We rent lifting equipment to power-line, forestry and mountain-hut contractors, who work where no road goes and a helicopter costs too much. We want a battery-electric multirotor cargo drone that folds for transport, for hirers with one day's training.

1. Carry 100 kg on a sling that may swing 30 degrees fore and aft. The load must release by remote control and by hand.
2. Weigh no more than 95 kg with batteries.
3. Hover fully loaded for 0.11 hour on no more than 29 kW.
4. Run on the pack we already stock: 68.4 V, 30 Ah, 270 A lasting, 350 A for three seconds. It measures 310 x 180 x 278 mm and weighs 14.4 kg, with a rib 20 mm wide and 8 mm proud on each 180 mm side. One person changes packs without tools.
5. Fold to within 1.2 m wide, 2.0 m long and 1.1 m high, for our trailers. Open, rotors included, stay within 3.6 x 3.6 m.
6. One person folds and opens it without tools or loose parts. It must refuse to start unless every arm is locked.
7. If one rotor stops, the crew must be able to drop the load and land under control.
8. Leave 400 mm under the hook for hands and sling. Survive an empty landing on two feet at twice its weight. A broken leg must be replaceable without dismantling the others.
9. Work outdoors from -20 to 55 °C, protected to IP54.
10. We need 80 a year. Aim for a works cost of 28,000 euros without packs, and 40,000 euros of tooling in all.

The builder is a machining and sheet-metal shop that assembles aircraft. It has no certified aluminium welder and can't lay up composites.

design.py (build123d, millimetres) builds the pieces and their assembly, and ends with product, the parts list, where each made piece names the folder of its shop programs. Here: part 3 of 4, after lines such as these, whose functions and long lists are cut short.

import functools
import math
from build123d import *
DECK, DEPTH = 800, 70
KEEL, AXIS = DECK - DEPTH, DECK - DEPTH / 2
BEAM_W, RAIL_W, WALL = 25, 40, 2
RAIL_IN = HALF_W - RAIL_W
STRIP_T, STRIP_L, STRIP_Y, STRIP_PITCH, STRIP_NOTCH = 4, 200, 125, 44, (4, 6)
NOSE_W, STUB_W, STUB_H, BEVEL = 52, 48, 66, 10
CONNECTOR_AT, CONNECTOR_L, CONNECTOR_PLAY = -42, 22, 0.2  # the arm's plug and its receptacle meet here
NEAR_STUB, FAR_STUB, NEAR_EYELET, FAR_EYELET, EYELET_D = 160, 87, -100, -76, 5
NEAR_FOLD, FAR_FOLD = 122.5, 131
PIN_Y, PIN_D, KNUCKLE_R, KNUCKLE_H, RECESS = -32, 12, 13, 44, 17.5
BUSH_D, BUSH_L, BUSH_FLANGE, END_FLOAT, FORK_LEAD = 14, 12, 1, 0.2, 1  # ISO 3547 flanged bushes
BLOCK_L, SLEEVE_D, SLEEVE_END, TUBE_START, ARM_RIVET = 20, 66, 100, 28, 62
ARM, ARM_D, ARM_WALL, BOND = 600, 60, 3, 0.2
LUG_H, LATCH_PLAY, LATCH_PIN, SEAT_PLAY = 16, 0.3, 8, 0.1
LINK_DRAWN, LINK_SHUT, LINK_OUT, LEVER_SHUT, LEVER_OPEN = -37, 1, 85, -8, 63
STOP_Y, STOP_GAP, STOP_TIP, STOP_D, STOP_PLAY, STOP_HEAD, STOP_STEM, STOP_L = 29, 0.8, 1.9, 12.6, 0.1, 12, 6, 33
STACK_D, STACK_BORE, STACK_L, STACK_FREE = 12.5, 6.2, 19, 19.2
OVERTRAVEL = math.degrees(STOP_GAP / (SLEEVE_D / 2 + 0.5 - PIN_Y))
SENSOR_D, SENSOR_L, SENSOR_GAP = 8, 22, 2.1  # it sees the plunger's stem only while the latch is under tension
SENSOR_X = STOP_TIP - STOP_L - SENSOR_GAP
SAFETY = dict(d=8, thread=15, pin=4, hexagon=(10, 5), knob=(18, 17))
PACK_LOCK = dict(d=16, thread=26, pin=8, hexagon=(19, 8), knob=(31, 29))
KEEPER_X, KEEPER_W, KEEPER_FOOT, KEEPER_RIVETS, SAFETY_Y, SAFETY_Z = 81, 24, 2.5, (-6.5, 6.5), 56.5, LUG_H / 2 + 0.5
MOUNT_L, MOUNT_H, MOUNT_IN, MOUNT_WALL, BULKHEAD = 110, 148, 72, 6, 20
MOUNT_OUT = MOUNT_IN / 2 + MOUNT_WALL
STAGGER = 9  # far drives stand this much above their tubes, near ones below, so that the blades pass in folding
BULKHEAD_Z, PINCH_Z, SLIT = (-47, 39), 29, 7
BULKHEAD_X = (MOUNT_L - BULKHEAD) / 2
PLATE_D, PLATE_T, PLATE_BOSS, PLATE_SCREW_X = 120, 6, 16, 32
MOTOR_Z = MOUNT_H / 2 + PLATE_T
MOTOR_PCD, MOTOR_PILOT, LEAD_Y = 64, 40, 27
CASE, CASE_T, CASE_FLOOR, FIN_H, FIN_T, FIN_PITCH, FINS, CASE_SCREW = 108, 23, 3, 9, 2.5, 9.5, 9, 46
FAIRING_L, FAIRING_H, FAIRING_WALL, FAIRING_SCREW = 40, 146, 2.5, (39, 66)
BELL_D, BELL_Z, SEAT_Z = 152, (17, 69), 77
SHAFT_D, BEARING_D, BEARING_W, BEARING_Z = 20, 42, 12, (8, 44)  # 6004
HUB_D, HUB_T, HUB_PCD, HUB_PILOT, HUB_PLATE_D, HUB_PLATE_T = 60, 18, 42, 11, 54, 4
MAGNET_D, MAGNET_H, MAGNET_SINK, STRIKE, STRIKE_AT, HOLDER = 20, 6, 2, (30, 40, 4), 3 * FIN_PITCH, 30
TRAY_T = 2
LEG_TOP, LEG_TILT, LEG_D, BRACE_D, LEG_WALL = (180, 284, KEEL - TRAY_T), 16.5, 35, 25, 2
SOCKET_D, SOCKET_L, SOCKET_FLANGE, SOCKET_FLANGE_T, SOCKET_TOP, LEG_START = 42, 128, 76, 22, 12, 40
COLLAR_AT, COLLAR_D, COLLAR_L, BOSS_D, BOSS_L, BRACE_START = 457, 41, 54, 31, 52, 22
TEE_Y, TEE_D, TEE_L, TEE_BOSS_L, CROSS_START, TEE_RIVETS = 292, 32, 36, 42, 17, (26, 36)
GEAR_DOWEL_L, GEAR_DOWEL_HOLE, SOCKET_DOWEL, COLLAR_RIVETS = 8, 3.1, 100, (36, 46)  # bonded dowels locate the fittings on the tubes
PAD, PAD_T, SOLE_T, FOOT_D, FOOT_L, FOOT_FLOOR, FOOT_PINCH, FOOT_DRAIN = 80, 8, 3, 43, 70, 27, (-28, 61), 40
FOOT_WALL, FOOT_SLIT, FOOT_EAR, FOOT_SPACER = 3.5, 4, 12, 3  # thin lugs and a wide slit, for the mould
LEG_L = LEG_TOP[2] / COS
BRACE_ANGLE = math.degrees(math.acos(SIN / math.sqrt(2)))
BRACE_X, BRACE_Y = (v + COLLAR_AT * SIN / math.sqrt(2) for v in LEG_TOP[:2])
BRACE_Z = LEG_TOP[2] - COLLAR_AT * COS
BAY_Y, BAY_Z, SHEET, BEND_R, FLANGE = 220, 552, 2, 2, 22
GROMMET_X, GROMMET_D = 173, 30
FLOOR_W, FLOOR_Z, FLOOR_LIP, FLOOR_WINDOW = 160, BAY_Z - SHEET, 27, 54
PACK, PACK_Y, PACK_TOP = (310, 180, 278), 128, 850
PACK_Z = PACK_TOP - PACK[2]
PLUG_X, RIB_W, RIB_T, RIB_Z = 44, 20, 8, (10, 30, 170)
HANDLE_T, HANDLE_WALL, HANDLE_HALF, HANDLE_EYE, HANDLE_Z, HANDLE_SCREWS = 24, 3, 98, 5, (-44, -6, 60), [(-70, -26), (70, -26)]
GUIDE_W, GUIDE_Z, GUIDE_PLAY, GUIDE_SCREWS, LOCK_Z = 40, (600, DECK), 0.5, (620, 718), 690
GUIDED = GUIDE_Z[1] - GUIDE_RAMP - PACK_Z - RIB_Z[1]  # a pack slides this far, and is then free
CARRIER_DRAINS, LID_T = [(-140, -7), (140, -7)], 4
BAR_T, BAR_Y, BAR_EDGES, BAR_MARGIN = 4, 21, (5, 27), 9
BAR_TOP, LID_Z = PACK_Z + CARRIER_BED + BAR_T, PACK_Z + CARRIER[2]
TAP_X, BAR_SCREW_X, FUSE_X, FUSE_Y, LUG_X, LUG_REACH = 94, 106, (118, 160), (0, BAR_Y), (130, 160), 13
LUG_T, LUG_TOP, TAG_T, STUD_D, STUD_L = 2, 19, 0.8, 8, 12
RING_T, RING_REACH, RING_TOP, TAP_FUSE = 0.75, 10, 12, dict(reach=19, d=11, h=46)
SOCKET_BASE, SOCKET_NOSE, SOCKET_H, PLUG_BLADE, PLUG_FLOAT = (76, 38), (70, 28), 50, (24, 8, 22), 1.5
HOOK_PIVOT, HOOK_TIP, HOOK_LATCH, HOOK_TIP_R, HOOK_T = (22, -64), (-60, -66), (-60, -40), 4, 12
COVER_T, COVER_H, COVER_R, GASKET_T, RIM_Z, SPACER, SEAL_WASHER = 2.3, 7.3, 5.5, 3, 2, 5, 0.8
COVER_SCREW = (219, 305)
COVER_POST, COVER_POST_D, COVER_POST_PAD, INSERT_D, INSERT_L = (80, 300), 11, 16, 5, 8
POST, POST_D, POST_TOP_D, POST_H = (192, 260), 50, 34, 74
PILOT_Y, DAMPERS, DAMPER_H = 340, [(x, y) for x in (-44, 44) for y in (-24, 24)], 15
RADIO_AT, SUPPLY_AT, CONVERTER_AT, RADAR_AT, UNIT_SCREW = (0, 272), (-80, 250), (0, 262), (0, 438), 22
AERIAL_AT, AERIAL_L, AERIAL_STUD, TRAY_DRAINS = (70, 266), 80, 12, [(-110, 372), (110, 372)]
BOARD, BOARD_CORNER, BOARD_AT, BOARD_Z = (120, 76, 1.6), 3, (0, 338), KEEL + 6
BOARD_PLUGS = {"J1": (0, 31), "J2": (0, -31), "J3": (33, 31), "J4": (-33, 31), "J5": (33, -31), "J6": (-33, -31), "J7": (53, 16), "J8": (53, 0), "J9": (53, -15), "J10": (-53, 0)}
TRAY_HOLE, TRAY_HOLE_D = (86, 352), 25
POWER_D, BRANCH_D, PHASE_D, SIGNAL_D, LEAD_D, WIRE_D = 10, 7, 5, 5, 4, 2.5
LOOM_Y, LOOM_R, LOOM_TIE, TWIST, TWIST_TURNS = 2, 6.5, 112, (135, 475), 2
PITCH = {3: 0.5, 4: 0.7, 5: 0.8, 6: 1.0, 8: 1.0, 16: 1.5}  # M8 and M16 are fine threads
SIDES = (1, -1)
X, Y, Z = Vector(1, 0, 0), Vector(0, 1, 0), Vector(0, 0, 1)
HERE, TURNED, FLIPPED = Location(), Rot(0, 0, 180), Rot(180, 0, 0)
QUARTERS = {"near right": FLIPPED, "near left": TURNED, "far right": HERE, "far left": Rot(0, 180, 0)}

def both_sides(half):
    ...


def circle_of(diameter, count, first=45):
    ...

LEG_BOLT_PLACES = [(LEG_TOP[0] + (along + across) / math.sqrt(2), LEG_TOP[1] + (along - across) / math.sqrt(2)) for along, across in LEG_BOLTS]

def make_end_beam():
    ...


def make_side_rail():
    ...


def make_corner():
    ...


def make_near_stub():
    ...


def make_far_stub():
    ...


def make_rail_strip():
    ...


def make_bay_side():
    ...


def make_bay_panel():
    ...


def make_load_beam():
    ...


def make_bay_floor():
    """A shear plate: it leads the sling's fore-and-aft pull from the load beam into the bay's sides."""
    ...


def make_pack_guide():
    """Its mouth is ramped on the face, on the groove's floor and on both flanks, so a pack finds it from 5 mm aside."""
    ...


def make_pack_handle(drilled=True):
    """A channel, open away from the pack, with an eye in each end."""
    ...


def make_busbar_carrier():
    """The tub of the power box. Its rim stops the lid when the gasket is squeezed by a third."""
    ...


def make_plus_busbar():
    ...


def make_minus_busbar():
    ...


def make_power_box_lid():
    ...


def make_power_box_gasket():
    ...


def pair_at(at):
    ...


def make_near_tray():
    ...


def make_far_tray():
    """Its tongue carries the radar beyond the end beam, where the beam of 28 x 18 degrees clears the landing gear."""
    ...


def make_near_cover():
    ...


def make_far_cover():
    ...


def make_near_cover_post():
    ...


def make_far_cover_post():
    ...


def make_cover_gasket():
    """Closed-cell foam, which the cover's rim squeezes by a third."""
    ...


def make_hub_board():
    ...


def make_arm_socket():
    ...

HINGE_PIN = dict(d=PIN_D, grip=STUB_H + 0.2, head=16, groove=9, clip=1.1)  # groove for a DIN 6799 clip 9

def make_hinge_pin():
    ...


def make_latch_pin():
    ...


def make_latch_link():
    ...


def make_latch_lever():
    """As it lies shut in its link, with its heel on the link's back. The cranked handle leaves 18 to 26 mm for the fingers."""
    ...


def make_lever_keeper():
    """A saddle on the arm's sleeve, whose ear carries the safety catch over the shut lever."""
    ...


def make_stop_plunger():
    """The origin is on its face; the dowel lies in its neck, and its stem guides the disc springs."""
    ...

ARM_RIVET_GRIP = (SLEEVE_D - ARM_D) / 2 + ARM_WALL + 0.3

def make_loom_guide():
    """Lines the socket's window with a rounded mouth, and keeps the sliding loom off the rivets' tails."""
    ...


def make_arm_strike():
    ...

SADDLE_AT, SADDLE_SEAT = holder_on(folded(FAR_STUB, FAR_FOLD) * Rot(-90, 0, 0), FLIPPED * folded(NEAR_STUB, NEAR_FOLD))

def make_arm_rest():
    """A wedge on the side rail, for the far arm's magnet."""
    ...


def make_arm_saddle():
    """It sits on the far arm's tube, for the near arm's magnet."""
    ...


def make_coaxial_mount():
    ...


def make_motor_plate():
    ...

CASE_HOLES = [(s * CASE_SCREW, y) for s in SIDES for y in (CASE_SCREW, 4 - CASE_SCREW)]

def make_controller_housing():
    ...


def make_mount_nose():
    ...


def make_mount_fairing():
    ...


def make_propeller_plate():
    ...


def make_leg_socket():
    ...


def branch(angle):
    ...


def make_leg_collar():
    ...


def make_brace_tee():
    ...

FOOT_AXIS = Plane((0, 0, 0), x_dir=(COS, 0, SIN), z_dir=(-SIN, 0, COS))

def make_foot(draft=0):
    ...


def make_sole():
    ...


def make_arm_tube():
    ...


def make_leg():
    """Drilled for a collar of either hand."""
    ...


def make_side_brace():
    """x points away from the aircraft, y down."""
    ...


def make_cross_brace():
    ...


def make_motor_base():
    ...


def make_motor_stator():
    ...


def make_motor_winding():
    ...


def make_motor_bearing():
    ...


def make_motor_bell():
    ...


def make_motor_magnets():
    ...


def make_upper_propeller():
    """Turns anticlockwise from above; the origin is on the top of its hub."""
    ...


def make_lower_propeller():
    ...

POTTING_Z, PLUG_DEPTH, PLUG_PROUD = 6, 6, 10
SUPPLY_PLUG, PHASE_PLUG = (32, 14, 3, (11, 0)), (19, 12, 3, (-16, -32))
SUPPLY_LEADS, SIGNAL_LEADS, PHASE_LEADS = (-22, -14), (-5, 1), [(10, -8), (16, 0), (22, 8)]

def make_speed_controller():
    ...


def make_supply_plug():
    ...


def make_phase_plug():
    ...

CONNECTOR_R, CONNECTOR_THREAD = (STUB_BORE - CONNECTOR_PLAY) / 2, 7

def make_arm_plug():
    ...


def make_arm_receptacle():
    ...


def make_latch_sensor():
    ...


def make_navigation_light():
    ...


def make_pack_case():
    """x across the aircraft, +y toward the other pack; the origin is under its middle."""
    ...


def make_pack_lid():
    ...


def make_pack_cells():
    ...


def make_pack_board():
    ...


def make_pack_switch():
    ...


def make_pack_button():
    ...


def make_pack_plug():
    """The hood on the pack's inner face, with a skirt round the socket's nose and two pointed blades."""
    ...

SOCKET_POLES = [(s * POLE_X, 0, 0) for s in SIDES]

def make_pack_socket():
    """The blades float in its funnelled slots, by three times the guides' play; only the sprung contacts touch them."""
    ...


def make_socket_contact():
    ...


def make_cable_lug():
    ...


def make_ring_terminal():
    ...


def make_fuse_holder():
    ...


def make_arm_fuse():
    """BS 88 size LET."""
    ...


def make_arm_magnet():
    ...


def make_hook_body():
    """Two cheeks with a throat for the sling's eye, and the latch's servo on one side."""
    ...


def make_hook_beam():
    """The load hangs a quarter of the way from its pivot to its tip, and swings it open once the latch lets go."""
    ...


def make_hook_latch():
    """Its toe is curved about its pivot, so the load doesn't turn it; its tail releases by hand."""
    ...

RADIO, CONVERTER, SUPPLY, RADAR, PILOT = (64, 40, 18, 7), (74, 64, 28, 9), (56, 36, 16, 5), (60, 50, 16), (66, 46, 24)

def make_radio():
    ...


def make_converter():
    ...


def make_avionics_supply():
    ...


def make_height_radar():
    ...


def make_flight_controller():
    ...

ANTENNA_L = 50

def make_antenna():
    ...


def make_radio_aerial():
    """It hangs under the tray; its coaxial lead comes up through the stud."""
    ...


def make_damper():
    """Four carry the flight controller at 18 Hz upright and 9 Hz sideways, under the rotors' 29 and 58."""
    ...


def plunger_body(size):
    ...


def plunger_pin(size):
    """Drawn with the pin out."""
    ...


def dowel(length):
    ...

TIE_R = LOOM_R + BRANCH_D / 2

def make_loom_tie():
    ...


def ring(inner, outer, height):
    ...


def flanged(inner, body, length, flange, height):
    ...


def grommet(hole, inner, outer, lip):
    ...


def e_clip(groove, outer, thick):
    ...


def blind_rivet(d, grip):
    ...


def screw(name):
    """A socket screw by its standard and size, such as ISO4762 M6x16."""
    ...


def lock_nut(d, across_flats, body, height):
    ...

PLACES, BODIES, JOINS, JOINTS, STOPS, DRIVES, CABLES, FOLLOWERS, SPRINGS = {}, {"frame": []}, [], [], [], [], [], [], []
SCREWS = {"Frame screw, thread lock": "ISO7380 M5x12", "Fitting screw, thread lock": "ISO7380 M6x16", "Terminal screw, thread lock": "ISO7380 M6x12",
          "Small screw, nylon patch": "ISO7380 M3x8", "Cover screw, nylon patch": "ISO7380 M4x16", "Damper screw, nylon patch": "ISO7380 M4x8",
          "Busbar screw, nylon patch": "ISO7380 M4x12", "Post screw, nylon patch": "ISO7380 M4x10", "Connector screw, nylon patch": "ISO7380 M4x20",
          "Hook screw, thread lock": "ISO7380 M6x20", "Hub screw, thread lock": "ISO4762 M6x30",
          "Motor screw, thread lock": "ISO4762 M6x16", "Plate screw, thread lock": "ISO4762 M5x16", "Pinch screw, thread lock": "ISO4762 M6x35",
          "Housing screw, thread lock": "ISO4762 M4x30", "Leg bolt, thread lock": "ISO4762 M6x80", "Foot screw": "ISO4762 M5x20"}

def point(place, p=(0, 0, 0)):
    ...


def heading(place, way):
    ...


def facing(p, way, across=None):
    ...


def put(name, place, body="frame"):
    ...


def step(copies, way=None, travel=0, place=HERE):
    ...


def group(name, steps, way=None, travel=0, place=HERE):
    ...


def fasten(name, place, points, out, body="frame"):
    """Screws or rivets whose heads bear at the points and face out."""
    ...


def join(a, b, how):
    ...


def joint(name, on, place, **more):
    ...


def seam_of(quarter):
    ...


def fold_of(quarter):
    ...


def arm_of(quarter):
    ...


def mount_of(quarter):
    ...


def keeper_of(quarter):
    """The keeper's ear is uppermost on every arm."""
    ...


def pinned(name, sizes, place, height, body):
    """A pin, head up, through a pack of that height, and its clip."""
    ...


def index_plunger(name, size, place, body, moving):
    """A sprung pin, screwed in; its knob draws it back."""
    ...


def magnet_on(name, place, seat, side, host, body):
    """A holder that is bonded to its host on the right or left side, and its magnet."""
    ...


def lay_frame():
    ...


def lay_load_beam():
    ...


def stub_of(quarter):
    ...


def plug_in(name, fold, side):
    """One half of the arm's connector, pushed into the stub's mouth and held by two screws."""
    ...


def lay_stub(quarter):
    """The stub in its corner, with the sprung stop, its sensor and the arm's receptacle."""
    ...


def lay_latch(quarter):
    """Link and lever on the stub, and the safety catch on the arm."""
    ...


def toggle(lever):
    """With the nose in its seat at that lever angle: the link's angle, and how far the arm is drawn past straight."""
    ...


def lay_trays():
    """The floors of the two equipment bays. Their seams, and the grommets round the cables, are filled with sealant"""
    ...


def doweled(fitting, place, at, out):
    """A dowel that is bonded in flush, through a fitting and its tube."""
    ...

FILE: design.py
def lay_landing_gear():
    """A ladder of braces and four legs. The collars are only riveted to the braces, so that one leg can be changed."""
    braces = {s: put("Side brace", facing((s * BRACE_X, s * (BRACE_START - BRACE_Y), BRACE_Z), s * Y, s * X)) for s in SIDES}
    steps, bolts, boss = [step(braces.values())], [], branch(BRACE_ANGLE)
    for t in SIDES:
        cross = put("Cross brace", facing((CROSS_START - BRACE_X, t * TEE_Y, BRACE_Z), X, -t * Z))
        rung, dowels = [step(cross)], []
        for s in SIDES:
            at = facing((s * BRACE_X, t * TEE_Y, BRACE_Z), t * Y, -s * X)
            join(join(copy := put("Brace tee", at), cross, "glue"), braces[s], "glue")
            rung += [step(copy, s * X, 30), fasten("Tee rivet", at, [(x, 0, BOSS_D / 2 - 0.3) for x in TEE_RIVETS], Z)]
            dowels.append(doweled(copy, at, (-TEE_D / 2, 0, 0), -X))
        steps += group(f"cross brace {t}", rung, t * Y, 100) + dowels
    for s in SIDES:
        for t in SIDES:
            turn = Rot(0, 0, math.degrees(math.atan2(t, s)))
            top = Pos(s * LEG_TOP[0], t * LEG_TOP[1], LEG_TOP[2]) * turn * Rot(0, -LEG_TILT, 0)
            up = Vector(heading(top, Z))
            collar = put("Leg collar", at := facing(point(top, (0, 0, -COLLAR_AT)), up, -t * Y + up * (t * up.Y)))
            leg, socket = put("Leg", top * Pos(0, 0, FOOT_FLOOR - LEG_L)), put("Leg socket", top)
            floor = Pos(*point(top, (0, 0, -LEG_L))) * turn
            foot, pinch = put("Foot", floor), floor * FOOT_AXIS.location
            steps += group(f"leg {s} {t}", [
                step(leg), step(join(collar, leg, "glue"), -Z, 330, top), {**doweled(collar, at, boss.z_dir * BRACE_START, boss.z_dir), "travel": BOSS_L},
                step(join(socket, leg, "glue"), Z, 100, top), doweled(socket, top, (-SOCKET_D / 2, 0, -SOCKET_DOWEL), -X),
                step(join(foot, leg, "clamp"), -Z, 60, top), step(join(put("Sole", floor), foot, "glue"), -Z, 10),
                step(put("Foot spacer", pinch * facing((FOOT_PINCH[0], -FOOT_SPACER / 2, FOOT_PINCH[1]), Y)), Z, 20, pinch),
                fasten("Foot screw", pinch, [(FOOT_PINCH[0], FOOT_EAR / 2, FOOT_PINCH[1])], Y),
                step(put("Foot nut", pinch * facing((FOOT_PINCH[0], -FOOT_EAR / 2, FOOT_PINCH[1]), -Y, Z)), -Y, 10, pinch)], t * Y, 40)
            steps.append(fasten("Tee rivet", at * boss.location, [(0, 0.3 - BOSS_D / 2, z) for z in COLLAR_RIVETS], -Y))
            bolts += [(s * x, t * y, DECK - 6.5) for x, y in LEG_BOLT_PLACES]
    return group("landing gear", steps, -Z, 320) + [fasten("Leg bolt, thread lock", HERE, bolts, Z)]


def lay_rotor(quarter, end):
    """One motor on its plate, then its propeller; end has z along the motor."""
    arm, upper = f"{quarter} arm", heading(end, Z)[2] > 0
    level = "upper" if upper else "lower"
    rotor = f"{quarter} {level} rotor"
    foot, seat = end * Pos(0, 0, MOTOR_Z), point(end, (0, 0, MOTOR_Z + SEAT_Z))
    clocked = Pos(*point(foot)) * (HERE if upper else FLIPPED) * Rot(0, 0, 45 if quarter in ("near right", "far left") else 0)
    motor = [put(name, foot, arm) for name in ("Motor base", "Motor stator", "Motor winding")] + [put("Motor bearing", foot * Pos(0, 0, z), arm) for z in BEARING_Z]
    motor += [put(name, clocked, rotor) for name in ("Motor bell", "Motor magnets")]
    steps = group(rotor, [step(put("Motor plate", foot, arm)), step(motor, Z, 20, end),
                          fasten("Motor screw, thread lock", foot, [(*p, -PLATE_T - 2) for p in circle_of(MOTOR_PCD, 4)], -Z, arm)], Z, 30, end)
    steps += [fasten("Plate screw, thread lock", end, [(t * PLATE_SCREW_X, s * MOUNT_OUT, (MOUNT_H - PLATE_BOSS) / 2) for t in SIDES], s * Y, arm) for s in SIDES]
    joint(rotor, arm, foot)
    DRIVES.append({"joint": rotor, "by": [motor[1], motor[-1]], "rated": 18, "peak": 36, "speed": 15000})
    propeller = put(f"{level.title()} propeller", Pos(*seat) * Pos(0, 0, HUB_T if upper else 0), rotor)
    plate = clocked * Pos(0, 0, SEAT_Z + HUB_T)
    return steps, [step(propeller, Z, 50, end), step(put("Propeller plate", plate, rotor), Z, 10, end),
                   fasten("Hub screw, thread lock", plate, [(*p, HUB_PLATE_T) for p in circle_of(HUB_PCD, 4)], Z, rotor)]


def lay_arm(quarter):
    arm, at, mount, near = f"{quarter} arm", arm_of(quarter), mount_of(quarter), "near" in quarter
    pipe, number = put("Arm tube", at, arm), 1 + ("left" in quarter)
    steps = [step(pipe), step(join(put("Coaxial mount", mount, arm), pipe, "clamp"), X, MOUNT_L + 10, at),
             fasten("Pinch screw, thread lock", mount, [(s * BULKHEAD_X, MOUNT_OUT - 22, PINCH_Z) for s in SIDES], Y, arm),
             fasten("Frame screw, thread lock", mount, [(BULKHEAD_X, 0, BULKHEAD_Z[0])], -Z, arm)]
    propellers = []
    for s, end in zip(SIDES, (mount, mount * FLIPPED)):
        motor, propeller = lay_rotor(quarter, end)
        flank = mount * facing((0, s * MOUNT_OUT, 0), s * Y, -s * X)
        housing = put("Controller housing", flank, arm)
        controller = [put(name, end * facing((0, MOUNT_OUT, 0), Y, -X), arm) for name in ("Speed controller", "Supply plug", "Phase plug")]
        join(controller[0], housing, "glue")
        steps += motor + group(f"{quarter} controller {s}", [step(housing), step(controller, -Z, 25, flank)], Z, 20, flank)
        steps.append(fasten("Housing screw, thread lock", flank, [(*p, CASE_T) for p in CASE_HOLES], Z, arm))
        propellers += propeller
        if heading(flank, Z)[0] * point(flank)[0] < 0:
            inward = -STRIKE_AT * Vector(heading(flank, X)).dot(Vector(heading(at, X)))
            strike = put("Arm strike", flank * Pos(inward, Vector(heading(flank, Y)).Z * (AXIS - point(flank)[2]), CASE_T + FIN_H), arm)
            steps.append(step(join(strike, housing, "glue"), Z, 10, flank))
    for s, name in zip(SIDES, ("Mount nose", "Mount fairing")):
        face = mount * facing((s * MOUNT_L / 2, 0, 0), s * X, s * Y)
        steps += [step(cap := put(name, face, arm), Z, 20 if s > 0 else ARM - TUBE_START, face),
                  fasten("Small screw, nylon patch", face, [(t * FAIRING_SCREW[0], u * FAIRING_SCREW[1], FAIRING_WALL) for t in SIDES for u in SIDES], Z, arm)]
        if s > 0:
            steps.append(step(join(put("Navigation light", face * Pos(0, 0, FAIRING_L), arm), cap, "glue"), Z, 20, face))
    if not near:
        steps += magnet_on("Arm saddle", SADDLE_AT, SADDLE_SEAT, 3 - 2 * number, pipe, arm)
    socket = join(put("Arm socket", at, arm), pipe, "glue")
    steps.append({**step(put("Loom tie", at * facing((LOOM_TIE, LOOM_Y, 0), X, heading(at.inverse() * mount, Z)), arm)), "in_place": "tied"})
    steps += group(f"{quarter} socket", [step(socket), step(join(put("Loom guide", at, arm), socket, "glue"), X, SLEEVE_END, at)], -X, SLEEVE_END, at)
    for s in SIDES:
        end = at * facing((0, PIN_Y, s * KNUCKLE_H / 2), s * Z)
        steps += [fasten("Arm rivet", at, [(ARM_RIVET, 0, s * SLEEVE_D / 2)], s * Z, arm), step(join(put("Hinge bush", end, arm), socket, "press"), Z, 16, end)]
    steps += [step(join(put("Lever keeper", keeper := keeper_of(quarter), arm), socket, "glue"), Y, 20, at),
              fasten("Keeper rivet", keeper, [(x, SLEEVE_D / 2 + KEEPER_FOOT, 0) for x in KEEPER_RIVETS], Y, arm)]
    after = {f"{quarter} latch": LATCH_CLEAR}
    if not near:
        outer = quarter.replace("far", "near")
        after = {f"{outer} latch": LATCH_CLEAR, f"{outer} arm": NEAR_FOLD, f"{outer} upper rotor": 50 * (3 - 2 * number), f"{outer} lower rotor": -50 * (3 - 2 * number), **after}
    reach, magnet, stop = (NEAR_FOLD if near else FAR_FOLD) + OVERTRAVEL, f"Arm magnet-{number + 2 * near}", f"{quarter} stop"
    # An arm swings by hand: its magnet holds it folded, and its latch holds it open.
    joint(arm, "frame", at * Pos(0, PIN_Y, 0), range=[0, reach], holds_by=[magnet, strike], after=after)
    STOPS.extend([{"joint": arm, "at": reach, "between": [socket, stub_of(quarter)]}, {"joint": arm, "at": 0, "between": [strike, magnet]}])
    FOLLOWERS.append({"joint": stop, "between": [BODIES[stop][0], socket], "toward": 1})
    steps = group(arm, steps + propellers)
    steps[-1]["path"] = [heading(fold_of(quarter), 30 * X), [300 * (3 - 2 * number), 0, 0]]
    return steps + pinned("Hinge pin", HINGE_PIN, at * Pos(0, PIN_Y, 0), STUB_H, "frame") + plug_in("Arm plug", fold_of(quarter), 1)


def lay_covers():
    steps = []
    for name, turn in (("Near cover", TURNED), ("Far cover", HERE)):
        deck, screws, feet = turn * Pos(0, 0, DECK), both_sides([COVER_SCREW]), both_sides([(*COVER_POST, KEEL)])
        lid, posts = put(name, deck), [put(f"{name} post", turn * Pos(*p)) for p in feet]
        shell = [step(lid), step(join(put("Cover gasket", deck), lid, "glue"), -Z, 10), step([join(post, lid, "glue") for post in posts], -Z, 40),
                 step([join(put("Post insert", turn * Pos(*p) * FLIPPED), post, "press") for p, post in zip(feet, posts)], -Z, 10)]
        if name == "Near cover":
            shell.append(step([join(put("Antenna", deck * Pos(s * POST[0], POST[1], POST_H - COVER_T)), lid, "glue") for s in SIDES], -Z, 80))
        steps += [step([put("Cover spacer", deck * Pos(*p)) for p in screws], Z, 10), *group(name, shell, Z, 80), step([put("Sealing washer", deck * Pos(*p, COVER_H)) for p in screws], Z, 10),
                  fasten("Cover screw, nylon patch", deck, [(*p, COVER_H + SEAL_WASHER) for p in screws], Z),
                  fasten("Post screw, nylon patch", turn * Pos(0, 0, -TRAY_T), feet, -Z)]
    return steps


def lay_packs():
    """Two pins lock each pack to the bay's sides. Drawn back and turned they stay open, which frees both hands for the handles."""
    fitted, steps = [], []
    for k, (name, turn) in enumerate((("near pack", HERE), ("far pack", TURNED)), 1):
        at, locks = turn * Pos(0, -PACK_Y, PACK_Z), {s: f"{name} lock {n}" for n, s in enumerate(SIDES, 1)}
        pack = [step([put(f"Pack {part}", at, name) for part in ("case", "lid", "cells", "board", "switch", "button", "plug")])]
        for s in SIDES:
            end = at * facing((s * PACK[0] / 2, 0, PACK[2]), s * X, s * Y)
            pack += [step(put("Pack handle", end, name), Z, 20, end), fasten("Fitting screw, thread lock", end, [(*p, HANDLE_WALL) for p in HANDLE_SCREWS], Z, name)]
        join(f"Pack cells-{k}", f"Pack case-{k}", "glue")
        fitted += [index_plunger("Pack lock", PACK_LOCK, turn * facing((s * RAIL_IN, -PACK_Y, LOCK_Z), s * X), "frame", locks[s]) for s in SIDES]
        steps += group(name, pack, Z, 360)
        steps[-1]["aside"] = {BODIES[locks[s]][0]: heading(turn, s * PACK_LOCK["pin"] * X) for s in SIDES}
        joint(name, "frame", at, type="slide", range=[0, GUIDED], comes_out=True, holds_by=[BODIES[locks[1]][0], f"Pack case-{k}"], after=dict.fromkeys(locks.values(), PACK_LOCK["pin"]))
        STOPS.append({"joint": name, "at": 0, "between": [f"Pack case-{k}", "Load beam-1"]})
    return fitted, steps


# Supply rails
#   68.4 V (77.4 full): two packs in parallel, each with fuse, precharge, output switch and stop button, into the busbars of the closed power box.
#     424 A in loaded hover; the flight controller keeps it to the packs' 540 A, or 700 A for three seconds. The frame carries no current.
#   Each arm: a 180 A fuse and 2 x 25 mm2 to the receptacle in its stub, 106 A in hover, 270 A for three seconds; from its plug 2 x 10 mm2 to each
#     controller, which has a fuse of its own; 3 x 8 mm2 from each controller to its stator.
#   5.3 V, 5 A: the avionics supply, behind the right tap fuse (3 A), feeds only the flight controller, and through it the radio and antennas.
#   12 V, 5 A: the converter, behind the left tap fuse (3 A), into the hub board (J1). Each branch has its fuse: hook 3 A (J7, 2.5 A stalled),
#     radar 0.5 A (J8), each arm's light and latch sensor 0.5 A (J3 to J6), and 1 A for the regulator; 4.3 A with all at their most.
#   5 V, 1.5 A: that regulator, to the flight controller's second input (J10), which takes over if the avionics supply fails.
# Signals
#   Each speed controller has its own PWM line (J2 to J3 - J6), and the drive CAN as a second command path; it stops only when both are silent.
#   A second CAN (J10) serves hook, radar and packs (J7 to J9). Both run at 250 kbit/s, with 120 ohm at the hub board and at the flight controller.
#   The four latch sensors reach the flight controller by J10; it doesn't arm until all four read shut.
#   Signal leads have several cores, and their latching plugs aren't drawn
#   Stop: the remote's guarded switch disarms all controllers; each pack's button cuts the supply.

def run(body, corners, radius, place=HERE):
    """Points and headings along straight runs whose corners are bent to a radius."""
    corners = [Vector(point(place, c)) for c in corners]
    ways = [(b - a).normalized() for a, b in zip(corners, corners[1:])]
    out = [(corners[0], ways[0])]
    for corner, before, after in zip(corners[1:], ways, ways[1:]):
        reach = radius * math.tan(math.radians(before.get_angle(after)) / 2)
        out += [(corner - before * reach, before), (corner + after * reach, after)]
    out.append((corners[-1], ways[-1]))
    out = [a for a, b in zip(out, out[1:]) if (a[0] - b[0]).length > 2] + out[-1:]
    return [[body, [round(v, 1) for v in p], [round(v, 3) for v in way]] for p, way in out]


def cable(d, colour, *runs):
    CABLES.append({"d": d, "finish": f"{colour} silicone", "through": [p for points in runs for p in points]})


def lead(d, colour, corners, body="frame", place=HERE):
    cable(d, colour, run(body, corners, 3.1 * d, place))


def board_plug(ref, height, aside=0):
    """Up from a plug of the hub board."""
    x, y = (a + b for a, b in zip(BOARD_AT, BOARD_PLUGS[ref]))
    return [(x + aside, y, BOARD_Z + BOARD[2] + 7), (x + aside, y, height)]

POWER_LANE, ARM_LANE, PILOT_LANE, MIDDLE_LANE, WIRE_LANE = (-1, 5.5), (6.6, 6.5), (6.6, -6.5), (4.2, 0), (10.3, 2.7)


def out_of_bay(s, t, lane, height=None):
    """Along a side of the bay and through a grommet, in a lane (outward, up) from its middle; then on to a height that clears the power cables."""
    x, z = GROMMET_X + lane[0], AXIS + lane[1]
    return [(s * x, t * 242, z), (s * (x - 33), t * 275, height)] if height else [(s * x, t * 237, z)]


def lay_stub_cables(quarter, ref):
    """From the power box and the hub board to the receptacle, whose crimped contacts go in from behind, and to the latch sensor."""
    s, t, seam, fold = (1 if "right" in quarter else -1), (1 if "far" in quarter else -1), seam_of(quarter), fold_of(quarter)
    up, back = heading(seam, Z)[2], CONNECTOR_AT - CONNECTOR_L
    for pole, colour in zip(SIDES, ("red", "black")):
        z = -POWER_LANE[1] * pole * t
        x, y = (FUSE_X[1], FUSE_Y[t > 0]) if pole > 0 else (LUG_X[t < 0], -BAR_Y)
        lug = (s * (x + LUG_REACH), y)
        rise = [(*lug, AXIS + z)] if x == LUG_X[1] else [(*lug, 650), (s * 161, y, AXIS + z), (s * 162, 45, AXIS + z), (s * (GROMMET_X + POWER_LANE[0]), 95, AXIS + z)]
        lead(POWER_D, colour, [(*lug, BAR_TOP + LUG_TOP + TAG_T * (pole > 0)), *rise, *out_of_bay(s, t, (POWER_LANE[0], z)), point(seam, (-182, -3, up * z)), point(fold, (back, -3, up * z))])
    eyelet = NEAR_EYELET if t < 0 else FAR_EYELET
    to_sensor = [point(fold, p) for p in ((eyelet, 10.5, 0), (eyelet, 34, 0), (-66.5, 34, 0), (SENSOR_X - SENSOR_L - 3, STOP_Y, 0), (SENSOR_X - SENSOR_L, STOP_Y, 0))]
    for d, lane, height, aside, y, end in ((SIGNAL_D, ARM_LANE, 795, -3, 6, [point(fold, (back, 6, 0))]), (WIRE_D, WIRE_LANE, 789, 6, 10.5, to_sensor)):
        start = board_plug(ref, height, s * aside)
        if t < 0:
            start += [(s * 62, 278, height), *out_of_bay(s, 1, lane, height)[::-1], *out_of_bay(s, -1, lane, height), (s * 112, -312, height)]
        lead(d, "black", [*start, point(seam, (-130, y + 4, 0)), point(seam, (-95, y, 0)), *end])


def lay_loom(quarter):
    """From the arm's plug round the hinge pin, through the guide and along the tube to the controllers."""
    # The five cables share a braided sleeve as far as the tie, which isn't drawn
    # As the arm opens, a shock cord draws the 78 mm that lay round the pin into the tube, where the loom's twist swells to take it.
    # That length also lets a controller's housing swing out on its phase leads, so that both its plugs can be reached.
    fold, at, mount, arm = fold_of(quarter), arm_of(quarter), mount_of(quarter), f"{quarter} arm"
    flip, face = heading(at.inverse() * mount, Z)[2], MOUNT_OUT + POTTING_Z - PLUG_PROUD
    halfway = fold * Pos(0, PIN_Y, 0) * Rot(0, 0, -(NEAR_FOLD if "near" in quarter else FAR_FOLD) / 2) * Pos(0, -PIN_Y, 0)
    cores = [(SIGNAL_D, 0, SIGNAL_LEADS[0], 1)] + [(BRANCH_D, 72 * s * k, x, s) for s in SIDES for k, x in enumerate(SUPPLY_LEADS, 1)]
    for d, clock, x, s in cores:
        y, z = LOOM_R * math.sin(math.radians(clock)), LOOM_R * math.cos(math.radians(clock))
        lane = (LOOM_Y + flip * y, flip * z)
        turns = [mount * Pos(TWIST[0] - ARM + (TWIST[1] - TWIST[0]) * k / 8, 0, -STAGGER) * Rot(45 * TWIST_TURNS * k, 0, 0) for k in range(1, 8)]
        pitch = Vector((TWIST[1] - TWIST[0]) / (2 * math.pi * TWIST_TURNS), -z, y).normalized()
        cable(d, "black", run("frame", [(CONNECTOR_AT + CONNECTOR_L, *lane), (0, *lane)], 0, fold), [[arm, point(halfway, (0, *lane)), heading(halfway, X)]],
              run(arm, [(0, *lane), (TWIST[0], *lane)], 0, at), [[arm, point(turn, (0, y, z)), heading(turn, pitch)] for turn in turns],
              run(arm, [(TWIST[1] - ARM, y, z - STAGGER), (x, y, z - STAGGER), (x, s * face, 0)], 3.1 * d, mount))
    cable(3, "black", run(arm, [(LOOM_TIE + 3 - ARM, flip * LOOM_Y, TIE_R + 3 - STAGGER), (-60, 0, 21 - STAGGER), (BULKHEAD_X, 0, 16 - STAGGER), (BULKHEAD_X, 0, ARM_D / 2 - STAGGER)], 9.3, mount))
    first, second = SIGNAL_LEADS
    lead(LEAD_D, "grey", [(second, face, 0), (second, 13, -4), (52, 13, -12), (52, -13, -12), (second, -13, -4), (second, -face, 0)], arm, mount)
    lead(3, "black", [(first, -face, 0), (first, 0, -2), (MOUNT_L / 2 + FAIRING_L - 14, 0, 0)], arm, mount)
    for end in (mount, mount * FLIPPED):
        for (x0, x1), colour in zip(PHASE_LEADS, ("red", "yellow", "blue")):
            lead(PHASE_D, colour, [(x0, face + 4, PHASE_PLUG[3][1] + PHASE_PLUG[1] / 2), (x0, face + 4, 16), (x1, LEAD_Y, 48), (x1, LEAD_Y, MOTOR_Z + 9)], arm, end)


def lay_cables():
    for quarter, ref in zip(QUARTERS, ("J5", "J6", "J3", "J4")):
        lay_stub_cables(quarter, ref)
        lay_loom(quarter)
    pilot_z, pilot_y, unit_z = KEEL + DAMPER_H + 14, PILOT[1] / 2 - PILOT_Y, KEEL + 7
    # The flight controller's two leads to the hub board, one along each side.
    for s, ref, past in ((1, "J2", (40, 268)), (-1, "J10", (-56, 272))):
        lead(SIGNAL_D, "grey", [*board_plug(ref, 783), (*past, 783), *out_of_bay(s, 1, PILOT_LANE, 783)[::-1], *out_of_bay(s, -1, PILOT_LANE, 747),
                                (s * 102, -300, 747), (s * 96, -PILOT_Y - 8, pilot_z), (s * PILOT[0] / 2, -PILOT_Y - 8, pilot_z)])
    # The taps: the right one to the avionics supply in the near bay, the left one to the converter in the far bay.
    for s, (x, y) in ((1, (SUPPLY[0] / 2 - SUPPLY_AT[0], SUPPLY_AT[1])), (-1, (CONVERTER[0] / 2, CONVERTER_AT[1]))):
        fuse, flag, riser = (s * TAP_X, BAR_Y - TAP_FUSE["reach"]), (s * TAP_X, RING_REACH - BAR_Y), s * (GROMMET_X + WIRE_LANE[0])
        starts = ([(*fuse, BAR_TOP + TAP_FUSE["h"]), (*fuse, 650), (s * 130, -9, 650), (riser, -9, 650)], [(*flag, BAR_TOP + RING_TOP), (*flag, 632), (riser, -13, 632)])
        for pole, colour, start in zip(SIDES, ("red", "black"), starts):
            z = -WIRE_LANE[1] * (pole != s)
            lead(WIRE_D, colour, [*start, (*start[-1][:2], AXIS + z), *out_of_bay(s, -s, (WIRE_LANE[0], z), 740 + z), (s * (x + 16), -s * y, unit_z + z), (s * x, -s * y, unit_z + z)])
    lead(LEAD_D, "red", [(58, -SUPPLY_AT[1] - SUPPLY[1] / 2, unit_z), (58, -285, unit_z), (58, 8 - PILOT_Y, pilot_z), (PILOT[0] / 2, 8 - PILOT_Y, pilot_z)])
    out = (CONVERTER[0] / 2, CONVERTER_AT[1] + 20, KEEL + 14)
    lead(LEAD_D, "red", [out, (out[0] + 14, *out[1:]), (out[0] + 14, 296, 770), (out[0] + 8, 322, 770), *board_plug("J1", 770)[::-1]])
    # Hook and radar come up through the far tray's grommet; the packs' bus joins the left side.
    (x, y), servo_z = TRAY_HOLE, FLOOR_Z + HOOK_LATCH[1] + 18
    lead(LEAD_D, "black", [(40, HOOK_LATCH[0] - 10, servo_z), (x, HOOK_LATCH[0] - 10, servo_z + 14), (x, BAY_Y + 16, servo_z + 14), (x, BAY_Y + 16, KEEL - 22), (x, y - 3, KEEL - 22),
                           (x, y - 3, 766), *board_plug("J7", 766)[::-1]])
    lead(LEAD_D, "black", [(RADAR[0] / 2, RADAR_AT[1], KEEL - 10), (x, RADAR_AT[1], KEEL - 10), (x, y + 3, KEEL - 20), (x, y + 3, 776), *board_plug("J8", 776)[::-1]])
    nose, z = SOCKET_NOSE[0] / 2, LID_Z + LID_T + 6
    lead(LEAD_D, "grey", [(-PLUG_X - nose, 10, z), (-GROMMET_X - 2, 10, z), (-GROMMET_X - 2, 10, AXIS), (-GROMMET_X - MIDDLE_LANE[0], 30, AXIS),
                          *out_of_bay(-1, 1, MIDDLE_LANE, 788), (-100, 252, 777), (58, 284, 777), *board_plug("J9", 777)[::-1]])
    lead(LEAD_D, "grey", [(nose - PLUG_X, 0, z), (PLUG_X - nose, 0, z)])
    # The radio: its data lead, and a coaxial lead to the aerial at each end.
    (x, y), stud, rear = AERIAL_AT, KEEL - TRAY_T + AERIAL_STUD, RADIO[1] / 2 - RADIO_AT[1]
    lead(3, "grey", [(0, rear - RADIO[1], unit_z), (0, -304, unit_z), (0, -304, pilot_z), (0, pilot_y, pilot_z)])
    lead(WIRE_D, "black", [(-RADIO[0] / 2, -y, unit_z), (-46, -y, unit_z), (-46, -y, 756), (-x, -y, 756), (-x, -y, stud)])
    lead(WIRE_D, "black", [(20, rear, unit_z), (20, rear + 12, unit_z), (20, rear + 12, 784), *out_of_bay(1, -1, MIDDLE_LANE, 784)[::-1],
                           *((GROMMET_X + MIDDLE_LANE[0] + 4 * (not along), along, AXIS) for along in (-80, 0, 80)), *out_of_bay(1, 1, MIDDLE_LANE, 788), (110, 255, 777), (x, y, 770), (x, y, stud)])
    for s in SIDES:
        foot = DECK + POST_H - COVER_T - ANTENNA_L
        lead(3, "black", [(s * POST[0], -POST[1], foot), (s * POST[0], -POST[1], DECK + 9), (s * 160, -246, DECK + 9), (s * 120, -250, DECK + 9), (s * 20, -280, pilot_z), (s * 20, pilot_y, pilot_z)])


def copies(name, shape):
    return [place * shape for place in PLACES[name]]


def screws(name):
    return copies(name, screw(SCREWS[name]))


LATCH_CLEAR = 60 - LINK_DRAWN

if __name__ == "__main__":
    order = lay_frame() + lay_load_beam() + [s for q in QUARTERS for s in lay_stub(q)] + lay_trays() + lay_landing_gear()
    pack_locks, packs = lay_packs()
    order += pack_locks + [s for q in ("far right", "far left", "near right", "near left") for s in lay_arm(q)]
    order += [s for q in QUARTERS for s in lay_latch(q)] + lay_covers() + packs
    lay_cables()

    assembly = Compound(children=[
        *copies("End beam", make_end_beam()),  # End beam
        *copies("Side rail", make_side_rail()),  # Side rail
        *copies("Corner", make_corner()),  # Corner
        *copies("Near stub", make_near_stub()),  # Near stub
        *copies("Far stub", make_far_stub()),  # Far stub
        *copies("Rail strip", make_rail_strip()),  # Rail strip
        *copies("Bay side", make_bay_side()),  # Bay side
        *copies("Bay panel", make_bay_panel()),  # Bay panel
        *copies("Load beam", make_load_beam()),  # Load beam
        *copies("Bay floor", make_bay_floor()),  # Bay floor
        *copies("Pack guide", make_pack_guide()),  # Pack guide
        *copies("Pack handle", make_pack_handle()),  # Pack handle
        *copies("Busbar carrier", make_busbar_carrier()),  # Busbar carrier
        *copies("Plus busbar", make_plus_busbar()),  # Plus busbar
        *copies("Minus busbar", make_minus_busbar()),  # Minus busbar
        *copies("Power box lid", make_power_box_lid()),  # Power box lid
        *copies("Power box gasket", make_power_box_gasket()),  # Power box gasket
        *copies("Near tray", make_near_tray()),  # Near tray
        *copies("Far tray", make_far_tray()),  # Far tray
        *copies("Hub board", make_hub_board()),  # Hub board
        *copies("Near cover", make_near_cover()),  # Near cover
        *copies("Far cover", make_far_cover()),  # Far cover
        *copies("Cover gasket", make_cover_gasket()),  # Cover gasket
        *copies("Near cover post", make_near_cover_post()),  # Near cover post
        *copies("Far cover post", make_far_cover_post()),  # Far cover post
        *copies("Arm socket", make_arm_socket()),  # Arm socket
        *copies("Hinge pin", make_hinge_pin()),  # Hinge pin
        *copies("Latch pin", make_latch_pin()),  # Latch pin
        *copies("Latch link", make_latch_link()),  # Latch link
        *copies("Latch lever", make_latch_lever()),  # Latch lever
        *copies("Lever keeper", make_lever_keeper()),  # Lever keeper
        *copies("Stop plunger", make_stop_plunger()),  # Stop plunger
        *copies("Loom guide", make_loom_guide()),  # Loom guide
        *copies("Arm rest", make_arm_rest()),  # Arm rest
        *copies("Arm saddle", make_arm_saddle()),  # Arm saddle
        *copies("Arm strike", make_arm_strike()),  # Arm strike
        *copies("Coaxial mount", make_coaxial_mount()),  # Coaxial mount
        *copies("Motor plate", make_motor_plate()),  # Motor plate
        *copies("Controller housing", make_controller_housing()),  # Controller housing
        *copies("Propeller plate", make_propeller_plate()),  # Propeller plate
        *copies("Mount nose", make_mount_nose()),  # Mount nose
        *copies("Mount fairing", make_mount_fairing()),  # Mount fairing
        *copies("Leg socket", make_leg_socket()),  # Leg socket
        *copies("Leg collar", make_leg_collar()),  # Leg collar
        *copies("Brace tee", make_brace_tee()),  # Brace tee
        *copies("Foot", make_foot()),  # Foot
        *copies("Sole", make_sole()),  # Sole
        *copies("Arm tube", make_arm_tube()),  # Arm tube
        *copies("Leg", make_leg()),  # Leg
        *copies("Side brace", make_side_brace()),  # Side brace
        *copies("Cross brace", make_cross_brace()),  # Cross brace
        *copies("Motor base", make_motor_base()),  # Motor base
        *copies("Motor stator", make_motor_stator()),  # Motor stator
        *copies("Motor winding", make_motor_winding()),  # Motor winding
        *copies("Motor bearing", make_motor_bearing()),  # Motor bearing
        *copies("Motor magnets", make_motor_magnets()),  # Motor magnets
        *copies("Motor bell", make_motor_bell()),  # Motor bell
        *copies("Upper propeller", make_upper_propeller()),  # Upper propeller
        *copies("Lower propeller", make_lower_propeller()),  # Lower propeller
        *copies("Speed controller", make_speed_controller()),  # Speed controller
        *copies("Supply plug", make_supply_plug()),  # Supply plug
        *copies("Phase plug", make_phase_plug()),  # Phase plug
        *copies("Arm plug", make_arm_plug()),  # Arm plug
        *copies("Arm receptacle", make_arm_receptacle()),  # Arm receptacle
        *copies("Latch sensor", make_latch_sensor()),  # Latch sensor
        *copies("Navigation light", make_navigation_light()),  # Navigation light
        *copies("Pack case", make_pack_case()),  # Pack case
        *copies("Pack lid", make_pack_lid()),  # Pack lid
        *copies("Pack cells", make_pack_cells()),  # Pack cells
        *copies("Pack board", make_pack_board()),  # Pack board
        *copies("Pack switch", make_pack_switch()),  # Pack switch
        *copies("Pack button", make_pack_button()),  # Pack button
        *copies("Pack plug", make_pack_plug()),  # Pack plug
        *copies("Pack socket", make_pack_socket()),  # Pack socket
        *copies("Socket contact", make_socket_contact()),  # Socket contact
        *copies("Cable lug", make_cable_lug()),  # Cable lug
        *copies("Arm fuse", make_arm_fuse()),  # Arm fuse
        *copies("Fuse holder", make_fuse_holder()),  # Fuse holder
        *copies("Ring terminal", make_ring_terminal()),  # Ring terminal
        *copies("Arm magnet", make_arm_magnet()),  # Arm magnet
        *copies("Hook body", make_hook_body()),  # Hook body
        *copies("Hook beam", make_hook_beam()),  # Hook beam
        *copies("Hook latch", make_hook_latch()),  # Hook latch
        *copies("Flight controller", make_flight_controller()),  # Flight controller
        *copies("Radio", make_radio()),  # Radio
        *copies("Converter", make_converter()),  # Converter
        *copies("Avionics supply", make_avionics_supply()),  # Avionics supply
        *copies("Height radar", make_height_radar()),  # Height radar
        *copies("Antenna", make_antenna()),  # Antenna
        *copies("Radio aerial", make_radio_aerial()),  # Radio aerial
        *copies("Damper", make_damper()),  # Damper
        *copies("Safety catch body", plunger_body(SAFETY)),  # Safety catch body
        *copies("Safety catch pin", plunger_pin(SAFETY)),  # Safety catch pin
        *copies("Pack lock body", plunger_body(PACK_LOCK)),  # Pack lock body
        *copies("Pack lock pin", plunger_pin(PACK_LOCK)),  # Pack lock pin
        *copies("Stop springs", ring(STACK_BORE, STACK_D, STACK_L)),  # Stop springs
        *copies("Stop dowel", dowel(LUG_H)),  # Stop dowel
        *copies("Gear dowel", dowel(GEAR_DOWEL_L)),  # Gear dowel
        *copies("Loom tie", make_loom_tie()),  # Loom tie
        *copies("Lead eyelet", flanged(3, EYELET_D, 5, 9, 1)),  # Lead eyelet
        *copies("Terminal insert", ring(6, STUD_D + 0.05, STUD_L)),  # Terminal insert
        *copies("Post insert", ring(4, INSERT_D, -INSERT_L)),  # Post insert
        *copies("Hinge bush", flanged(PIN_D, BUSH_D + 0.05, BUSH_L - BUSH_FLANGE, 20, BUSH_FLANGE)),  # Hinge bush
        *copies("Bay grommet", grommet(GROMMET_D, 24, 37, 2.2)),  # Bay grommet
        *copies("Tray grommet", grommet(TRAY_HOLE_D, 19, 31, 2)),  # Tray grommet
        *copies("Cover spacer", ring(4.3, 8, SPACER)),  # Cover spacer
        *copies("Foot spacer", ring(5.3, 10, FOOT_SPACER)),  # Foot spacer
        *copies("Strip rivet", blind_rivet(3.2, STRIP_T + WALL)),  # Strip rivet
        *copies("Bay rivet", blind_rivet(4.8, 2 * SHEET)),  # Bay rivet
        *copies("Arm rivet", blind_rivet(4.8, ARM_RIVET_GRIP)),  # Arm rivet
        *copies("Tee rivet", blind_rivet(3.2, 5)),  # Tee rivet
        *copies("Keeper rivet", blind_rivet(3.2, SLEEVE_D / 2 + KEEPER_FOOT - ARM_D / 2 + ARM_WALL)),  # Keeper rivet
        *copies("Hinge clip", e_clip(9, 18.5, 1.1)),  # Hinge clip
        *copies("Latch clip", e_clip(6, 12, 0.7)),  # Latch clip
        *copies("Clinch nut", flanged(6, 8.7, 0.9, 11, 4)),  # Clinch nut
        *copies("Standoff", ring(3, 4.2, 8)),  # Standoff
        *copies("Foot nut", lock_nut(5, 8, 4.7, 6.2)),  # Foot nut
        *copies("Damper nut", lock_nut(4, 7, 3.2, 5)),  # Damper nut
        *copies("Aerial nut", lock_nut(6, 10, 5.2, 7)),  # Aerial nut
        *copies("Sealing washer", ring(4.3, 9, SEAL_WASHER)),  # Sealing washer
        *screws("Frame screw, thread lock"),  # Frame screw, thread lock
        *screws("Fitting screw, thread lock"),  # Fitting screw, thread lock
        *screws("Terminal screw, thread lock"),  # Terminal screw, thread lock
        *screws("Small screw, nylon patch"),  # Small screw, nylon patch
        *screws("Cover screw, nylon patch"),  # Cover screw, nylon patch
        *screws("Damper screw, nylon patch"),  # Damper screw, nylon patch
        *screws("Busbar screw, nylon patch"),  # Busbar screw, nylon patch
        *screws("Post screw, nylon patch"),  # Post screw, nylon patch
        *screws("Connector screw, nylon patch"),  # Connector screw, nylon patch
        *screws("Hook screw, thread lock"),  # Hook screw, thread lock
        *screws("Hub screw, thread lock"),  # Hub screw, thread lock
        *screws("Motor screw, thread lock"),  # Motor screw, thread lock
        *screws("Plate screw, thread lock"),  # Plate screw, thread lock
        *screws("Pinch screw, thread lock"),  # Pinch screw, thread lock
        *screws("Housing screw, thread lock"),  # Housing screw, thread lock
        *screws("Leg bolt, thread lock"),  # Leg bolt, thread lock
        *screws("Foot screw"),  # Foot screw
    ])

    def made(name, material, finish):
        return {name: {"folder": name.lower().replace(" ", "_"), "material": material, "finish": finish}}

    def bought(name, sold_as, material, finish, grams, **more):
        return {name: {"bought": sold_as, "material": material, "finish": finish, "grams": grams, **more}}

    def threads(points, way, d, depth, male=False):
        return [{"male": male, "d": d, "pitch": PITCH[d], "from": list(p), "to": list(Vector(p) + way * depth)} for p in points]

    def each(name, value, ends=("near", "far")):
        return {f"{q} {name}": value for q in QUARTERS if q.split()[0] in ends}

    def spin(turns):
        return {**each("upper rotor", 360 * turns), **each("lower rotor", 360 * turns)}

    def latching(lever):
        link, past = (round(v, 2) for v in toggle(lever))
        return {**each("latch", link - LINK_DRAWN), **each("lever", lever - LEVER_SHUT), **each("arm", NEAR_FOLD + past, ["near"]), **each("arm", FAR_FOLD + past, ["far"])}

    def plunger(name, size, rest, grams):
        sold_as = f"index plunger M{size['d']}x{PITCH[size['d']]:g}, pin {size['pin']}, travel {size['pin']}, {rest} rest position"
        return {**bought(f"{name} body", sold_as, "zinc steel", "zinc steel", grams, threads=threads([(0, 0, -1)], -Z, size["d"], size["thread"] - 1, True)),
                **bought(f"{name} pin", sold_as, "steel pin, blackened, with a pa6 knob", "black", grams)}

    ALLOY, STRONG, PLATE = "aluminium 6061-T6", "aluminium 7075-T6", "aluminium 5052-H32"
    GREY, BLACK, LIGHT = "#45484d anodised", "#26272a anodised", "#6d6f72 anodised"
    MOTOR = "brushless outrunner motor 13830, 45 KV, 68 V, 18 N m, sensorless, proven to IP54, with two sealed 6004 bearings"
    BATTERY = "lithium battery pack 18S 68.4 V 30 Ah with BMS protection, thermistors, fuse, precharge and stop button"
    HOOK = "electric cargo release hook 150 kg, pivoting load beam, sprung latch with hand release and 12 V 2.5 A servo 6 N m with encoder, CAN"
    CONTROLLER = "field-oriented speed controller (ESC) 18S 80 A, 200 A peak, PWM and CAN, fused, potted IP67, with two sealed latching plugs"
    SOCKET = "blind-mate blade socket 300 A with floating lamella contacts, CAN and seating contacts"
    CONNECTOR_THREADS = [t for s in SIDES for t in threads([(s * CONNECTOR_R, 0, CONNECTOR_L / 2)], -s * X, 4, CONNECTOR_THREAD)]
    UNIT_THREADS = threads([(*p, 0) for p in pair_at((0, 0))], Z, 3, 8)
    AWAY = {f"near {side} {level} rotor": 50 * s * t for side, s in (("right", 1), ("left", -1)) for level, t in (("upper", 1), ("lower", -1))}

    product = {
        "name": "Coaxial heavy-lift multirotor cargo drone",
        "yearly": 80,
        "pieces": {
            **made("End beam", ALLOY, GREY), **made("Side rail", ALLOY, GREY), **made("Corner", ALLOY, GREY), **made("Near stub", STRONG, GREY), **made("Far stub", STRONG, GREY),
            **made("Rail strip", PLATE, LIGHT), **made("Bay side", PLATE, GREY), **made("Bay panel", PLATE, GREY), **made("Load beam", ALLOY, BLACK), **made("Bay floor", PLATE, GREY),
            **made("Pack guide", "acetal (POM)", "black plastic"), **made("Pack handle", "PA6-GF30", "#35373a plastic"), **made("Busbar carrier", "phenolic laminate", "#7a4a28 plastic"),
            **made("Plus busbar", "copper", "#b3261e paint"), **made("Minus busbar", "copper", "#1d1d1f paint"),
            **made("Power box lid", "phenolic laminate", "#7a4a28 plastic"), **made("Power box gasket", "foam", "black rubber"),
            **made("Near tray", PLATE, BLACK), **made("Far tray", PLATE, BLACK), **made("Hub board", "FR4", "green"),
            **made("Near cover", "ASA", "white plastic"), **made("Far cover", "ASA", "white plastic"), **made("Cover gasket", "foam", "black rubber"),
            **made("Near cover post", "PA12", "black plastic"), **made("Far cover post", "PA12", "black plastic"), **made("Loom guide", "PA12", "black plastic"),
            **made("Arm socket", STRONG, BLACK), **made("Hinge pin", "stainless steel 420", "blackened steel"), **made("Latch pin", "stainless steel 420", "blackened steel"),
            **made("Latch link", STRONG, BLACK), **made("Latch lever", STRONG, BLACK), **made("Lever keeper", ALLOY, BLACK), **made("Stop plunger", "stainless steel 420", "blackened steel"),
            **made("Arm rest", ALLOY, BLACK), **made("Arm saddle", ALLOY, BLACK), **made("Arm strike", "mild steel S235", "zinc steel"),
            **made("Coaxial mount", ALLOY, BLACK), **made("Motor plate", ALLOY, BLACK), **made("Controller housing", ALLOY, BLACK), **made("Propeller plate", ALLOY, LIGHT),
            **made("Mount nose", "ASA", "black plastic"), **made("Mount fairing", "ASA", "black plastic"),
            **made("Leg socket", ALLOY, BLACK), **made("Leg collar", ALLOY, BLACK), **made("Brace tee", ALLOY, BLACK), **made("Foot", "PA6-GF30", "black plastic"), **made("Sole", "rubber EPDM", "black rubber"),
            **bought("Arm tube", "carbon fibre tube 60 x 54, glass outer ply, ends ground h8", "carbon fibre", "#1d1d1f plastic", 500),
            **bought("Leg", "carbon fibre tube 35 x 31, glass outer ply", "carbon fibre", "#1d1d1f plastic", 225),
            **bought("Side brace", "carbon fibre tube 25 x 21, glass outer ply, 708 long", "carbon fibre", "#1d1d1f plastic", 160),
            **bought("Cross brace", "carbon fibre tube 25 x 21, 510 long", "carbon fibre", "#1d1d1f plastic", 115),
            **bought("Motor base", MOTOR, "aluminium", BLACK, 490, threads=threads([(*p, 0) for p in circle_of(MOTOR_PCD, 4)], Z, 6, 11)),
            **bought("Motor stator", MOTOR, "electrical steel", "steel", 890), **bought("Motor winding", MOTOR, "copper", "copper", 560),
            **bought("Motor bearing", MOTOR, "bearing steel", "steel", 69), **bought("Motor magnets", MOTOR, "neodymium", "nickel", 360),
            **bought("Motor bell", MOTOR, "aluminium", "#606264 anodised", 560, threads=threads([(*p, SEAT_Z) for p in circle_of(HUB_PCD, 4)], -Z, 6, 11)),
            **bought("Upper propeller", "carbon propeller 57 x 20, one piece, CCW", "carbon fibre", "#2b2b2d plastic", 520),
            **bought("Lower propeller", "carbon propeller 57 x 20, one piece, CW", "carbon fibre", "#2b2b2d plastic", 520),
            **bought("Speed controller", CONTROLLER, "FR4 in epoxy resin", "black plastic", 200),
            **bought("Supply plug", CONTROLLER, "PA6", "black plastic", 16), **bought("Phase plug", CONTROLLER, "PA6", "black plastic", 12),
            **bought("Arm plug", "keyed circular plug 36 mm, 2 x 150 A and 8 signal contacts, sealed IP67", "PA6-GF30", "black plastic", 55, threads=CONNECTOR_THREADS),
            **bought("Arm receptacle", "keyed circular receptacle 36 mm, 2 x 150 A and 8 signal contacts, sealed IP67", "PA6-GF30", "black plastic", 50, threads=CONNECTOR_THREADS),
            **bought("Latch sensor", "inductive proximity sensor M8x1 x 22, flush, 1.5 mm, NPN, 12 V, IP67", "stainless steel", "blackened steel", 6,
                     threads=threads([(0, 0, 0)], Z, SENSOR_D, SENSOR_L, True)),
            **bought("Navigation light", "LED navigation light 12 V 3 W", "PC", "clear", 14),
            **bought("Pack case", BATTERY, "aluminium", "#62605d paint", 1800, threads=[t for s in SIDES for t in threads([(s * PACK[0] / 2, y, PACK[2] + z) for y, z in HANDLE_SCREWS], -s * X, 6, 15)]),
            **bought("Pack lid", BATTERY, "aluminium", "#e6dfd8 paint", 350), **bought("Pack cells", BATTERY, "lithium pouch cells", "aluminium", 11700), **bought("Pack board", BATTERY, "FR4", "green", 260),
            **bought("Pack switch", BATTERY, "aluminium", "#e6dfd8 paint", 2), **bought("Pack button", BATTERY, "PC", "black plastic", 8), **bought("Pack plug", BATTERY, "PA6", "black plastic", 280),
            **bought("Pack socket", SOCKET, "PA6-GF30", "black plastic", 215, threads=threads(SOCKET_POLES, Z, 6, 10)),
            **bought("Socket contact", SOCKET, "beryllium copper, silver-plated", "silver", 9, flexible=True),
            **bought("Arm fuse", "bolt-down fuse BS 88 LET, 180 A, 150 V DC", "ceramic", "#e8e4da plastic", 26),
            **bought("Terminal insert", "knurled brass press-in insert M6 x 12 for thermosets, 8 mm hole", "brass", "brass", 2.5, threads=threads([(0, 0, 0)], Z, 6, STUD_L)),
            **bought("Cable lug", "right-angle crimp lug 25 mm2, M6, with shrink sleeve", "copper", "tin", 13),
            **bought("Fuse holder", "fuse holder on an M6 terminal, with a 5 x 20 ceramic fuse 3 A, 300 V DC", "PA6", "black plastic", 9),
            **bought("Ring terminal", "insulated right-angle ring terminal M6 for 0.5 to 1.5 mm2", "copper, tinned", "tin", 0.9),
            **bought("Arm magnet", "flat pot magnet 20 x 6, neodymium, 140 N", "neodymium in a steel cup", "nickel", 15),
